Subject: Single-pole power distribution block, 600 V

We make switchboard fittings, and our panel builders need an open distribution block for one pole of a power circuit. It joins two line cables at one end to two load cables at the other. They fit one block per phase, side by side, behind a fuse in a locked enclosure that gives the touch protection. We expect 20,000 a year. It is a mid-priced product, so cost matters, but a hot joint costs us more.

Each port must take any class B stranded cable from 4 AWG to 500 kcmil (5.9 to 20.7 mm over the bare strands), copper or aluminium, stripped 35 mm. The rating is 600 V AC or DC, 760 A with copper and 620 A with aluminium, and it must withstand 100 kA behind the specified fuse. Live metal must keep 9.5 mm through air and 12.7 mm over surfaces from earthed metal, including the panel screws. Parts touching the connector will see -30 to 130 °C.

Fitters work from the front with hand tools and no crimping press. They carry a 3/8 inch hex key and a torque wrench set to 42.4 N m. They must be able to see that a cable is fully home.

The panels are already drilled: two holes on 120.7 mm centres for 1/4 inch or M6 pan heads. Allow at most 90 mm width, 155 mm length, 90 mm depth and 800 g. Some buyers add their own cover, held by two No. 6 thread-cutting screws 68.6 mm apart across the block.

Our presses open in one straight line, without side movements, and final assembly is one person with hand tools.

## Design

**What the cables and the wrench demand**

The current is 380 A per copper cable, 760 A through the middle. The hardest everyday mechanical load is the fitter's wrench. Its 42.4 N m has to reach the panel through an insulator, each time any of four cables is tightened. On the 120.7 mm panel centres that is 42.4 / 0.1207 = 351 N at each panel screw.

**Joining four cables in a 90 mm width**

1. *Two ports at each end of one metal lug.* Four 22.5 mm bores side by side, two opening each way, at 29.5 mm pitch with 3.35 mm outer walls, would need 3 x 29.5 + 22.5 + 6.7 = 118 mm. Two at each end need 58.7 mm, which leaves room for insulating barriers.

2. *One set screw per cable, pressing straight on the strands.* Crimped cable ends are ruled out by the tools. A saddle with a bolt on each side of every cable means eight bolts to torque instead of four. With M8 bolts it also takes 2 x (20.7 + 16) = 73 mm before any walls.

3. *Bores that stop at a web.* Each 22.5 mm bore gives the largest conductor 1.8 mm of room and is 35 mm deep, to match the strip length. Between opposing bores stands an 11 mm web, so the lug is 35 + 11 + 35 = 81 mm long. A 12.7 mm channel is open to the front above the web. The bores break 0.85 mm into it, so the fitter can look down and see the cable end.

**The lug: aluminium, and one section**

4. *Aluminium 6061-T6, tin plated.* The bores and threads set the lug's size, not the current. Its volume is about 90 cm³, which is 240 g in aluminium. In copper it would be 800 g, the whole allowance. Tin suits both copper and aluminium strands.

5. *A web 15.3 mm thick.* The narrowest section is where two bores end in it: 58.7 x 15.3 less two bore segments of 183 mm² leaves 532 mm². At 760 A that is 1.43 A/mm².

6. *An extruded U profile.* A year's lugs need about 1.2 km of profile, enough to pay for a die. It saves milling the channel and the underside. Only the bores, threads and two fixing holes are machined.

**A screw that closes on 4 AWG and clears 500 kcmil**

7. *3/4-16 UNF, 27 mm long, in 6061-T6.* A steel screw would expand less than the lug and lose grip when hot. The thrust is 42.4 / (0.2 x 0.01905) = 11.1 kN. With both screws at one end tight, the walls beside the bores carry 22.2 kN on 13.7 x 34 mm, an average of 48 MPa.

8. *Thread only in the roof of the bore.* The 19.05 mm thread is narrower than the bore. On the smallest cable about 7 mm engages, averaged round the hole. The largest governs: until its strands flatten, only 4.2 mm engages. The shear is then 11,100 / (π x 18 x 4.2 x 0.75) = 62 MPa, modest against this alloy's shear strength of about 207 MPa.

9. *An oval point of R11 in the R11.25 bore.* It can close right down on the bore's floor, so the few strands of 4 AWG cannot escape under it. Backed off until the bore is clear, the screw still has about 2.4 mm of thread engaged.

**Getting the wrench's torque out through a brittle insulator**

10. *Black phenolic (bakelite) for the base.* Glass-filled nylon would be tougher, but it loses much of its stiffness by 130 °C, where the base must still locate the lug. Phenolic does not soften. Its brittleness governs the next choices.

11. *Two keys under the lug.* The clamp of two M5 retaining screws alone will not hold it; the lug would slip and load them sideways. At 2.5 kN each, 32 mm apart, friction resists about 2 x 2,500 x 0.15 x 0.016 = 12 N m. So two extruded keys, 4 x 3.5 mm, run across the lug in keyways 5.5 mm deep. Over the 58.7 mm width the couple is at least 42.4 / 0.0587 = 720 N, shared by the keys. They also take cable pull. With the lug centred they bear before it can turn into the barrier ribs, which clear it by about 0.5 mm. The keyway floors and ends are rounded R2, because phenolic cracks from a tight corner.

12. *Brass inserts flush with the seat.* The retaining screws clamp lug to brass, so phenolic creep cannot loosen them. The screw heads sit in the channel, where a driver reaches them from the front.

**Keeping 600 V off the panel and the next pole**

13. *A seat raised to 24.4 mm.* The floor is 12.7 mm, and a 15 mm insert would go right through it. The seat leaves 9.4 mm of solid phenolic behind each insert. The back is cored to even out the sections, with 8 mm left under the keyways and 19 mm bosses round the inserts. With 4 mm under the keyways I estimate 41 MPa at their roots, against a tensile strength of about 48 MPa. That is a factor of only 1.2, too little for a brittle part whose cracking could let a 600 V lug work loose. Doubling the thickness halves the direct stress and cuts the bending stress further, so at most about 21 MPa is left, a factor of 2.3.

14. *Barriers to 79.5 mm.* A set screw backed just clear of its bore reaches 78.7 mm from the panel, so it stays behind the barrier's front edge. The barriers taper from 8.8 mm at the floor to 6.5 mm at the front. Three round ribs stiffen each one, and the middle rib carries the cover's pilot hole.

15. *Panel screws beyond the lug's ends.* Their 13.5 mm counterbores face the front, so a driver reaches them with the lug fitted.

**Making**

- Base: compression moulded round the two inserts, then deflashed. The tool opens square to the panel face, so every wall has draft and nothing is undercut.
- Lug: extruded, sawn to 58.7 mm, drilled from both ends, drilled and tapped from the front, tumbled, tin plated. The plated threads are gauged.
- Set screws: turned and threaded from bar, drilled, socket broached, tin plated, then waxed against galling.
- Label: die-cut from self-adhesive polyester film.
- Bought: two ISO 7045 M5 x 25 screws, zinc plated; two blind M5 brass inserts, 9.5 x 15 mm.

**Assembly**

1. Inspect the base for cracks, and the insert faces and threads for flash.
2. Run four set screws into the lug.
3. Lower the lug between the barriers until its keys drop into the seat.
4. Drive the two retaining screws to a limited torque.
5. Stick the label on the outside of one barrier, test and pack.

**Check against the brief**

| Target | Verdict |
|---|---|
| 90 x 155 x 90 mm | Met: 80.5 x 139.7 x 79.5 mm, also with the set screws backed just clear of the bores |
| 800 g | Met: about 720 g |
| Panel holes, 120.7 mm | Met: 7.1 mm holes at that pitch, and 13.5 mm counterbores for pan heads of up to 12.5 mm |
| Cover screws, 68.6 mm | Met: 3.1 mm pilots at that pitch, 9 mm deep |
| 4 AWG to 500 kcmil, stripped 35 mm | Met by size; pull-out to be tested |
| 760 A copper, 620 A aluminium | 1.43 A/mm² at worst; temperature rise to be tested |
| 100 kA behind the fuse | To be tested |
| 9.5 mm air, 12.7 mm surface | Met: about 20 mm through air from lug to panel screw heads, over 30 mm along the surface. The 600 V rating itself needs a dielectric test |
| -30 to 130 °C | To be tested |
| 42.4 N m with a 3/8 inch key | Keyway roots have a factor of about 2.3 by estimate; sockets and keyways to be tested |
| Cable seen to be home | Met for large cables; 4 AWG shows only down a 0.85 mm slot, to be tried; if fitters can't see it, the lug's channel must be widened |
| Front access, hand tools | Met, but large cables must come out before the panel screws can be reached |
| One-line presses | Met |
| Assembly by one person with hand tools | Met: a screwdriver and a hex key |
| Cost | Not costed; parts, tooling and assembly must be priced at 20,000 a year before release |

Trade-offs and open points:

- The keyway roots are the weak spot, even with 8 mm of phenolic under them. The factor of 2.3 is an estimate, and a crack there could let a 600 V lug work loose, so they are tested first. If they crack, the phenolic under them must be thickened.
- Where an inspector applies the 25.4 mm feeder spacing, 20 mm to bare steel panel screws falls short. This stays open: we must ask the buyer whether that spacing applies. If it does, the screw heads need insulating caps, which aren't in the model yet.
- Nothing keeps a set screw captive; turned far enough, it comes out.
- The label is on the outside of a barrier, so a neighbouring block can hide it.
- Wax could raise the thrust to about 18 kN, and the thread shear to about 101 MPa on the largest cable.

design.py (build123d, millimetres) builds the pieces and their assembly, and ends with product, the parts list, where each made piece names the folder of its shop programs. Its other words: bodies: what moves as one, the first standing still; joins: how the copies of a body hold; joints: a tree, each at 0 in the pose drawn; stops: copies that meet at the end of a range; order: each copy with the way it comes from, and how far; show: about six seconds of the product at work; stands: false if it is held, hung or bolted down; mounted: what a wall, door or bench holds; comes_out: pulls right out; yearly: how many are made in a year; spec: the ratings, loads, sizes and flows of such a product; tools: tool points with their payload.

FILE: design.py
"""Open single-pole power distribution block: 600 V, 760 A, two line and two load ports."""
from math import isclose, radians, sqrt, tan

from build123d import *


# Base: x across, y along the cables, z out from the panel
LENGTH, WIDTH, DEPTH = 139.7, 80.5, 79.5
DRAFT = 1
SLOPE = tan(radians(DRAFT))
FLOOR, TROUGH_W = 12.7, 64.8
CORNER_R, EDGE_R, ROOT_R = 12.7, 1, 1.2
RIB_D, RIB_SPAN, RIB_PITCH, RIB_BLEND = 7, 68.6, 39, 2.5
COVER_HOLE_D, COVER_HOLE_DEPTH, COVER_LEAD = 3.1, 9, 0.25  # pilots for No. 6 thread-cutting screws
MOUNT_PITCH, MOUNT_D = 120.7, 7.1  # 4.75 in centres, for 1/4 in or M6 panel screws
RECESS_D, RECESS_FLOOR, RECESS_R = 13.5, 6.5, 0.6  # for a 1/4 in pan head, ASME B18.6.3
EJECTOR_D, EJECTOR_SPAN, EJECTOR_DEPTH = 7, 38, 0.2  # ejector marks
SEAT, SEAT_L = 24.4, 63.5  # raised seat under the lug
KEYWAY_L, KEYWAY_DEPTH, KEYWAY_R, KEY_PLAY = 63.5, 5.5, 2, 0.3  # the ends run out into the barriers
SKIN, CORED_W, BOSS_D, POCKET_R = 4, 62, 19, 2  # cored back
KEYWAY_FLOOR = 8  # left under the keyways, whose roots carry the wrench's torque
CORED_DEPTH = SEAT - KEYWAY_DEPTH - KEYWAY_FLOOR
END_POCKET, END_POCKET_PITCH = (21, 30), (41, 97)

# Lug
LUG_L, LUG_W, LUG_H, LUG_R = 81, 58.7, 36, 0.6
CHANNEL_W, WEB = 12.7, 15.3
KEY_W, KEY_H, KEY_PITCH = 4, 3.5, 25  # keys under the lug
PORT_PITCH, PORT_Z = 29.5, 16
PORT_D, PORT_DEPTH, PORT_MOUTH = 22.5, 35, 24.5  # 4 AWG to 500 kcmil class B, stripped 35
PILOT_D, POINT_ANGLE = 6, 140
CLAMP_PITCH, CLAMP_MOUTH = 48, 22
PORT_MOUTH_ANGLE, CLAMP_MOUTH_ANGLE = 90, 120
THREAD_D, THREAD_PITCH = 19.05, 25.4 / 16  # 3/4-16 UNF, ASME B1.1
THREAD_EXIT = sqrt(PORT_D**2 - THREAD_D**2) / 2  # the thread's sides meet the port this far off its axis
FIX_PITCH, FIX_HOLE_D = 32, 5.5

# Set screw
SET_L, TIP_R = 27, 11  # the oval point nests in the port and closes right down on its floor
TIP_H = TIP_R - sqrt(TIP_R**2 - (THREAD_D / 2)**2)
SET_CHAMFER, SET_SUNK = 1, 3.5
SOCKET_AF, SOCKET_DEPTH = 9.6, 14  # for a 3/8 in key, ASME B18.3
SOCKET_DRILL, SOCKET_DRILL_DEPTH = 9.7, 15.5
SOCKET_MOUTH, SOCKET_MOUTH_ANGLE = 12.4, 120
SOCKET_TURNS = (20, 25, 0, 55)

# Retaining screw ISO 7045 M5 x 25
FIX_D, FIX_L, FIX_CHAMFER = 5, 25, 0.6
HEAD_D, HEAD_H, HEAD_RIM = 9.5, 3.7, 1.7
CROSS_D, CROSS_W, CROSS_DEPTH = 4.9, 1, 2.8  # recess H2

# Blind knurled insert M5, moulded in flush with the seat, so that the screw clamps only metal
INSERT_D, INSERT_L, INSERT_DEPTH, INSERT_THREAD_PITCH = 9.5, 15, 12, 0.8
GROOVE_D, GROOVE_W, GROOVE_PITCH = 7.5, 2, 5  # two grooves against pull-out

# Label
LABEL_L, LABEL_W, LABEL_T, LABEL_R = 64, 44, 0.1, 3
LABEL_Z = 36.5

ON_PLANE = (Align.CENTER, Align.CENTER, Align.MIN)
UNDER_PLANE = (Align.CENTER, Align.CENTER, Align.MAX)
PORTS = [(side * PORT_PITCH / 2, 0) for side in (-1, 1)]
CLAMPS = [(x, end * CLAMP_PITCH / 2) for x, _ in PORTS for end in (-1, 1)]
FIXINGS = [(side * FIX_PITCH / 2, 0) for side in (-1, 1)]
EJECTORS = GridLocations(EJECTOR_SPAN, 2 * RIB_PITCH, 2, 2).locations


def point_length(d, angle=POINT_ANGLE):
    """Height of a drill's or countersink's cone."""
    return d / 2 / tan(radians(angle / 2))


def circles(builder, radius):
    """The round edges of that radius."""
    return [edge for edge in builder.edges().filter_by(GeomType.CIRCLE) if isclose(edge.radius, radius)]


def insert_blank():
    """Outside of the insert; the knurl is drawn plain"""
    with BuildPart() as blank:
        with BuildSketch(Plane.XZ):
            Rectangle(INSERT_D / 2, INSERT_L, align=(Align.MIN, Align.MAX))
            with Locations((INSERT_D / 2, -INSERT_L / 2)), GridLocations(0, GROOVE_PITCH, 1, 2):
                Rectangle(INSERT_D - GROOVE_D, GROOVE_W, mode=Mode.SUBTRACT)
        revolve()
    return blank.part


def lug_seat():
    """Seat of the lug; its two keyways take the wrench's torque and the cables' pull"""
    with BuildPart() as seat:
        with BuildSketch(Plane.YZ) as section:
            with Locations((0, FLOOR)):
                Trapezoid(SEAT_L, SEAT - FLOOR, 90 - DRAFT, align=(Align.CENTER, Align.MIN))
            fillet(section.vertices().group_by(Axis.Y)[-1], ROOT_R)
        extrude(amount=RIB_SPAN / 2, both=True)

        # The keyways have round floors and ends, as phenolic cracks from a tight corner
        with BuildSketch(Plane.XY.offset(SEAT)), GridLocations(0, KEY_PITCH, 1, 2):
            Rectangle(KEYWAY_L, KEY_W + KEY_PLAY + 2 * KEYWAY_DEPTH * SLOPE)
        extrude(amount=-KEYWAY_DEPTH, taper=DRAFT, mode=Mode.SUBTRACT)
        floors, ends, _ = seat.edges(Select.LAST).group_by(Axis.Z)
        fillet(floors + ends, KEYWAY_R)
        fillet(seat.faces().sort_by(Axis.Z)[-1].inner_wires().edges(), LUG_R)
    return seat.part


def make_base():
    with BuildPart() as base:
        with BuildSketch():
            Rectangle(WIDTH, LENGTH)
        extrude(amount=DEPTH, taper=DRAFT)
        fillet(base.edges().filter_by(Axis.X).group_by(Axis.Z)[-1], CORNER_R)

        # Trough; three round ribs stiffen each barrier
        with BuildSketch(Plane.XY.offset(DEPTH)) as trough:
            Rectangle(TROUGH_W, 2 * LENGTH)
            with GridLocations(RIB_SPAN, RIB_PITCH, 2, 3):
                Circle(RIB_D / 2, mode=Mode.SUBTRACT)
            fillet(trough.edges().filter_by(Axis.Y).vertices(), RIB_BLEND)
        extrude(amount=FLOOR - DEPTH, taper=DRAFT, mode=Mode.SUBTRACT)
        roots = base.faces().filter_by(Plane.XY).sort_by(Axis.Z)[1].edges()
        fillet(roots - roots.filter_by(Axis.X), ROOT_R)
        rim = base.faces().sort_by(Axis.Y)[0].edges().sort_by(Axis.Z)[1:]
        fillet(rim, EDGE_R)  # the rim is rounded from end to end

        add(lug_seat())

        # Pockets in the back leave ribs and two solid bosses
        with BuildSketch() as pockets:
            Rectangle(CORED_W, SEAT_L - 2 * SKIN)
            Rectangle(WIDTH, SKIN, mode=Mode.SUBTRACT)
            Rectangle(SKIN, LENGTH, mode=Mode.SUBTRACT)
            with Locations(FIXINGS):
                Circle(BOSS_D / 2, mode=Mode.SUBTRACT)
            fillet(pockets.vertices(), POCKET_R)
        extrude(amount=CORED_DEPTH, taper=DRAFT, mode=Mode.SUBTRACT)
        with BuildSketch(), GridLocations(*END_POCKET_PITCH, 2, 2):
            RectangleRounded(*END_POCKET, POCKET_R)
        extrude(amount=RECESS_FLOOR, taper=DRAFT, mode=Mode.SUBTRACT)

        # The inserts end blind in the bosses: no live metal is open to the panel
        with Locations((0, 0, SEAT)), Locations(FIXINGS):
            add(insert_blank(), mode=Mode.SUBTRACT)

        # Holes, sized at their small ends and drafted to the front: panel screws, cover screws, ejector marks
        mounts = GridLocations(0, MOUNT_PITCH, 1, 2).locations
        for places, d, top, depth, slope in (
            (mounts, RECESS_D, FLOOR, FLOOR - RECESS_FLOOR, SLOPE),
            (mounts, MOUNT_D, RECESS_FLOOR, RECESS_FLOOR, SLOPE),
            (GridLocations(RIB_SPAN, 0, 2, 1).locations, COVER_HOLE_D, DEPTH, COVER_HOLE_DEPTH, SLOPE / 2),
            (EJECTORS, EJECTOR_D, FLOOR, EJECTOR_DEPTH, SLOPE),
        ):
            with Locations((0, 0, top)), Locations(places):
                Cone(d / 2, d / 2 + depth * slope, depth, align=UNDER_PLANE, mode=Mode.SUBTRACT)
        fillet(circles(base, RECESS_D / 2 + (FLOOR - RECESS_FLOOR) * SLOPE), RECESS_R)
        fillet(circles(base, RECESS_D / 2), RECESS_R / 2)
        chamfer(circles(base, COVER_HOLE_D / 2 + COVER_HOLE_DEPTH * SLOPE / 2), COVER_LEAD)
    return base.part


def lug_profile():
    """Section of the extrusion: two blocks on a web, two keys under it."""
    with BuildSketch() as profile:
        Rectangle(LUG_L, LUG_H, align=(Align.CENTER, Align.MIN))
        with Locations((0, WEB)):
            Rectangle(CHANNEL_W, LUG_H, align=(Align.CENTER, Align.MIN), mode=Mode.SUBTRACT)
        with Locations((0, -KEY_H / 2)), GridLocations(KEY_PITCH, 0, 2, 1):
            Rectangle(KEY_W, KEY_H)
        fillet(profile.vertices(), LUG_R)
    return profile.sketch


def make_lug():
    with BuildPart() as lug:
        with BuildSketch(Plane.YZ):
            add(lug_profile())
        extrude(amount=LUG_W / 2, both=True)

        # Cable ports end in the web, which stops the cable; their front halves open into the channel
        for end in (-1, 1):
            face = Plane((0, end * LUG_L / 2, PORT_Z), x_dir=(1, 0, 0), z_dir=(0, end, 0))
            with Locations(face), Locations(PORTS):
                CounterSinkHole(PORT_D / 2, PORT_MOUTH / 2, PORT_DEPTH, PORT_MOUTH_ANGLE)
                with Locations((0, 0, -PORT_DEPTH)):
                    Cone(0, PILOT_D / 2, point_length(PILOT_D), align=UNDER_PLANE, mode=Mode.SUBTRACT)

        with Locations((0, 0, LUG_H)), Locations(CLAMPS):
            CounterSinkHole(THREAD_D / 2, CLAMP_MOUTH / 2, LUG_H - PORT_Z, CLAMP_MOUTH_ANGLE)
        with Locations((0, 0, WEB)), Locations(FIXINGS):
            Hole(FIX_HOLE_D / 2)
    return lug.part


def make_set_screw():
    r = THREAD_D / 2
    with BuildPart() as screw:
        with BuildSketch(Plane.XZ):
            with BuildLine():
                Polyline((0, -SET_L), (0, 0), (r - SET_CHAMFER, 0), (r, -SET_CHAMFER), (r, TIP_H - SET_L))
                RadiusArc((r, TIP_H - SET_L), (0, -SET_L), TIP_R)
            make_face()
        revolve()

        # Socket: drilled with room for the chips, countersunk, broached
        CounterSinkHole(SOCKET_DRILL / 2, SOCKET_MOUTH / 2, SOCKET_DRILL_DEPTH, SOCKET_MOUTH_ANGLE)
        with Locations((0, 0, -SOCKET_DRILL_DEPTH)):
            Cone(0, SOCKET_DRILL / 2, point_length(SOCKET_DRILL), align=UNDER_PLANE, mode=Mode.SUBTRACT)
        with BuildSketch():
            RegularPolygon(SOCKET_AF / 2, 6, major_radius=False)
        extrude(amount=-SOCKET_DEPTH, mode=Mode.SUBTRACT)
    return screw.part


def make_retaining_screw():
    with BuildPart() as screw:
        with BuildSketch(Plane.XZ):
            with BuildLine():
                Polyline((0, HEAD_H), (0, -FIX_L), (FIX_D / 2, -FIX_L), (FIX_D / 2, 0),
                         (HEAD_D / 2, 0), (HEAD_D / 2, HEAD_RIM))
                RadiusArc((CROSS_D / 2, HEAD_H), (HEAD_D / 2, HEAD_RIM), HEAD_D / 2)
                Line((0, HEAD_H), (CROSS_D / 2, HEAD_H))
            make_face()
        revolve()
        chamfer(screw.edges().filter_by(GeomType.CIRCLE).sort_by(Axis.Z)[0], FIX_CHAMFER)
        for plane in (Plane.XZ, Plane.YZ):
            with BuildSketch(plane), Locations((0, HEAD_H)):
                Trapezoid(CROSS_D, CROSS_DEPTH, 60, rotation=180, align=(Align.CENTER, Align.MIN))
            extrude(amount=CROSS_W / 2, both=True, mode=Mode.SUBTRACT)
    return screw.part


def make_insert():
    with BuildPart() as insert:
        add(insert_blank())
        Hole(FIX_D / 2, INSERT_DEPTH)
    return insert.part


def make_label():
    with BuildPart() as label:
        with BuildSketch():
            RectangleRounded(LABEL_W, LABEL_L, LABEL_R)
        extrude(amount=LABEL_T)
    return label.part


if __name__ == "__main__":
    panel = Location((0, 0, LENGTH / 2), (90, 0, 0))
    barrier = Location((-WIDTH / 2 + LABEL_Z * SLOPE, 0, LABEL_Z), (0, DRAFT - 90, 0))
    sockets = [Location((x, y, SEAT + LUG_H - SET_SUNK), turn) for (x, y), turn in zip(CLAMPS, SOCKET_TURNS)]
    set_screw, retaining_screw, insert = make_set_screw(), make_retaining_screw(), make_insert()
    assembly = Compound(children=[
        panel * make_base(),  # Base-1
        panel * Location((0, 0, SEAT)) * make_lug(),  # Lug-1
        *[panel * place * set_screw for place in sockets],  # Set screw
        *[panel * Location((x, y, SEAT + WEB)) * retaining_screw for x, y in FIXINGS],  # Retaining screw
        *[panel * Location((x, y, SEAT)) * insert for x, y in FIXINGS],  # Insert
        panel * barrier * make_label(),  # Label-1
    ])

# Set screw: shut, its tip is on the empty port's floor; open, its tip clears the port; out, it has left the lug
TERMINALS = ("load left", "line left", "load right", "line right")
TIP_GAP = LUG_H - SET_SUNK - SET_L - (PORT_Z - PORT_D / 2)
SHUT = 360 * TIP_GAP / THREAD_PITCH
OPEN = 360 * (TIP_GAP - PORT_D) / THREAD_PITCH
OUT = -360 * (SET_SUNK + SET_L) / THREAD_PITCH
FRONT, BACK = [0, -1, 0], [0, 1, 0]

product = {
    "name": "Single-pole power distribution block, 600 V 760 A",
    "yearly": 20000,
    "pieces": {
        "Base": {"folder": "base", "material": "bakelite", "finish": "black plastic"},
        "Lug": {"folder": "lug", "material": "aluminium 6061-T6", "finish": "tin",
                "threads": [{"male": False, "d": THREAD_D, "pitch": THREAD_PITCH,
                             "from": [x, y, LUG_H], "to": [x, y, PORT_Z + THREAD_EXIT]} for x, y in CLAMPS]},
        "Set screw": {"folder": "set_screw", "material": "aluminium 6061-T6", "finish": "tin",
                      "threads": [{"male": True, "d": THREAD_D, "pitch": THREAD_PITCH,
                                   "from": [0, 0, -SET_CHAMFER], "to": [0, 0, TIP_H - SET_L]}]},
        "Retaining screw": {"bought": f"ISO7045 M{FIX_D}x{FIX_L}", "finish": "zinc steel"},
        "Insert": {"bought": f"blind knurled mould-in insert M{FIX_D}, {INSERT_D} x {INSERT_L}",
                   "material": "brass C360", "finish": "brass", "grams": 6,
                   "threads": [{"male": False, "d": FIX_D, "pitch": INSERT_THREAD_PITCH,
                                "from": [0, 0, 0], "to": [0, 0, -INSERT_DEPTH]}]},
        "Label": {"folder": "label", "material": "polyester film", "finish": "white plastic"},
    },
    "bodies": {"block": ["Base-1", "Lug-1"], **{name: [f"Set screw-{n}"] for n, name in enumerate(TERMINALS, 1)}},
    "joins": [["Base-1", "Insert-1", "overmould"], ["Base-1", "Insert-2", "overmould"],
              ["Label-1", "Base-1", "glue"]],  # the label's own adhesive
    "joints": [{"name": name, "type": "screw", "on": "block", "moves": name,
                "at": [x, -SEAT - LUG_H, LENGTH / 2 + y], "axis": BACK, "pitch": THREAD_PITCH,
                "range": [OUT, SHUT], "comes_out": True} for name, (x, y) in zip(TERMINALS, CLAMPS)],
    # In service the cable stops the screw; these are the stops of the empty ports
    "stops": [{"joint": name, "at": SHUT, "between": [f"Set screw-{n}", "Lug-1"]} for n, name in enumerate(TERMINALS, 1)],
    "order": [
        {"put": ["Insert-1", "Insert-2"]},
        {"put": ["Base-1"], "from": BACK, "travel": 30},  # moulded round the inserts
        {"group": "connector", "steps": [
            {"put": ["Lug-1"]},
            {"put": ["Set screw-1", "Set screw-2", "Set screw-3", "Set screw-4"], "from": FRONT, "travel": 35}]},
        {"put": ["@connector"], "from": FRONT, "travel": 65},
        {"put": ["Retaining screw-1", "Retaining screw-2"], "from": FRONT, "travel": 70},
        {"put": ["Label-1"], "from": [-1, 0, 0], "travel": 20},
    ],
    "show": [
        {"move": {"line left": OPEN, "line right": OPEN}, "seconds": 2},
        {"move": {"load left": OPEN, "load right": OPEN}, "seconds": 2},
        {"move": dict.fromkeys(TERMINALS, 0), "seconds": 2},
    ],
    "stands": False,
    "mounted": ["Base-1"],
    "spec": {
        "size": [WIDTH, DEPTH, LENGTH], "grams": 720,
        # AC or DC; the fault current is withstood behind its fuse, and the block breaks none
        "volts": 600, "amps": 760, "hz": 60, "ka": 100, "watts_lost": 7, "cooling": "AN", "ip": 0,
        "mates": [["Base-1", f"holes {MOUNT_PITCH}"],
                  *[["Lug-1", "cable 4 AWG to 500 kcmil", [x, -SEAT - PORT_Z, (LENGTH + end * LUG_L) / 2], [0, 0, end]]
                    for x, _ in PORTS for end in (-1, 1)]],
        "swap": {"pull": FRONT, "grip": "Base-1", "live": False, "tools": True,
                 "release": "undo the four set screws, draw the cables out, then take out the two panel screws"},
        "loads": [{"joint": name, "newton_metres": 42.4} for name in TERMINALS],
    },
}
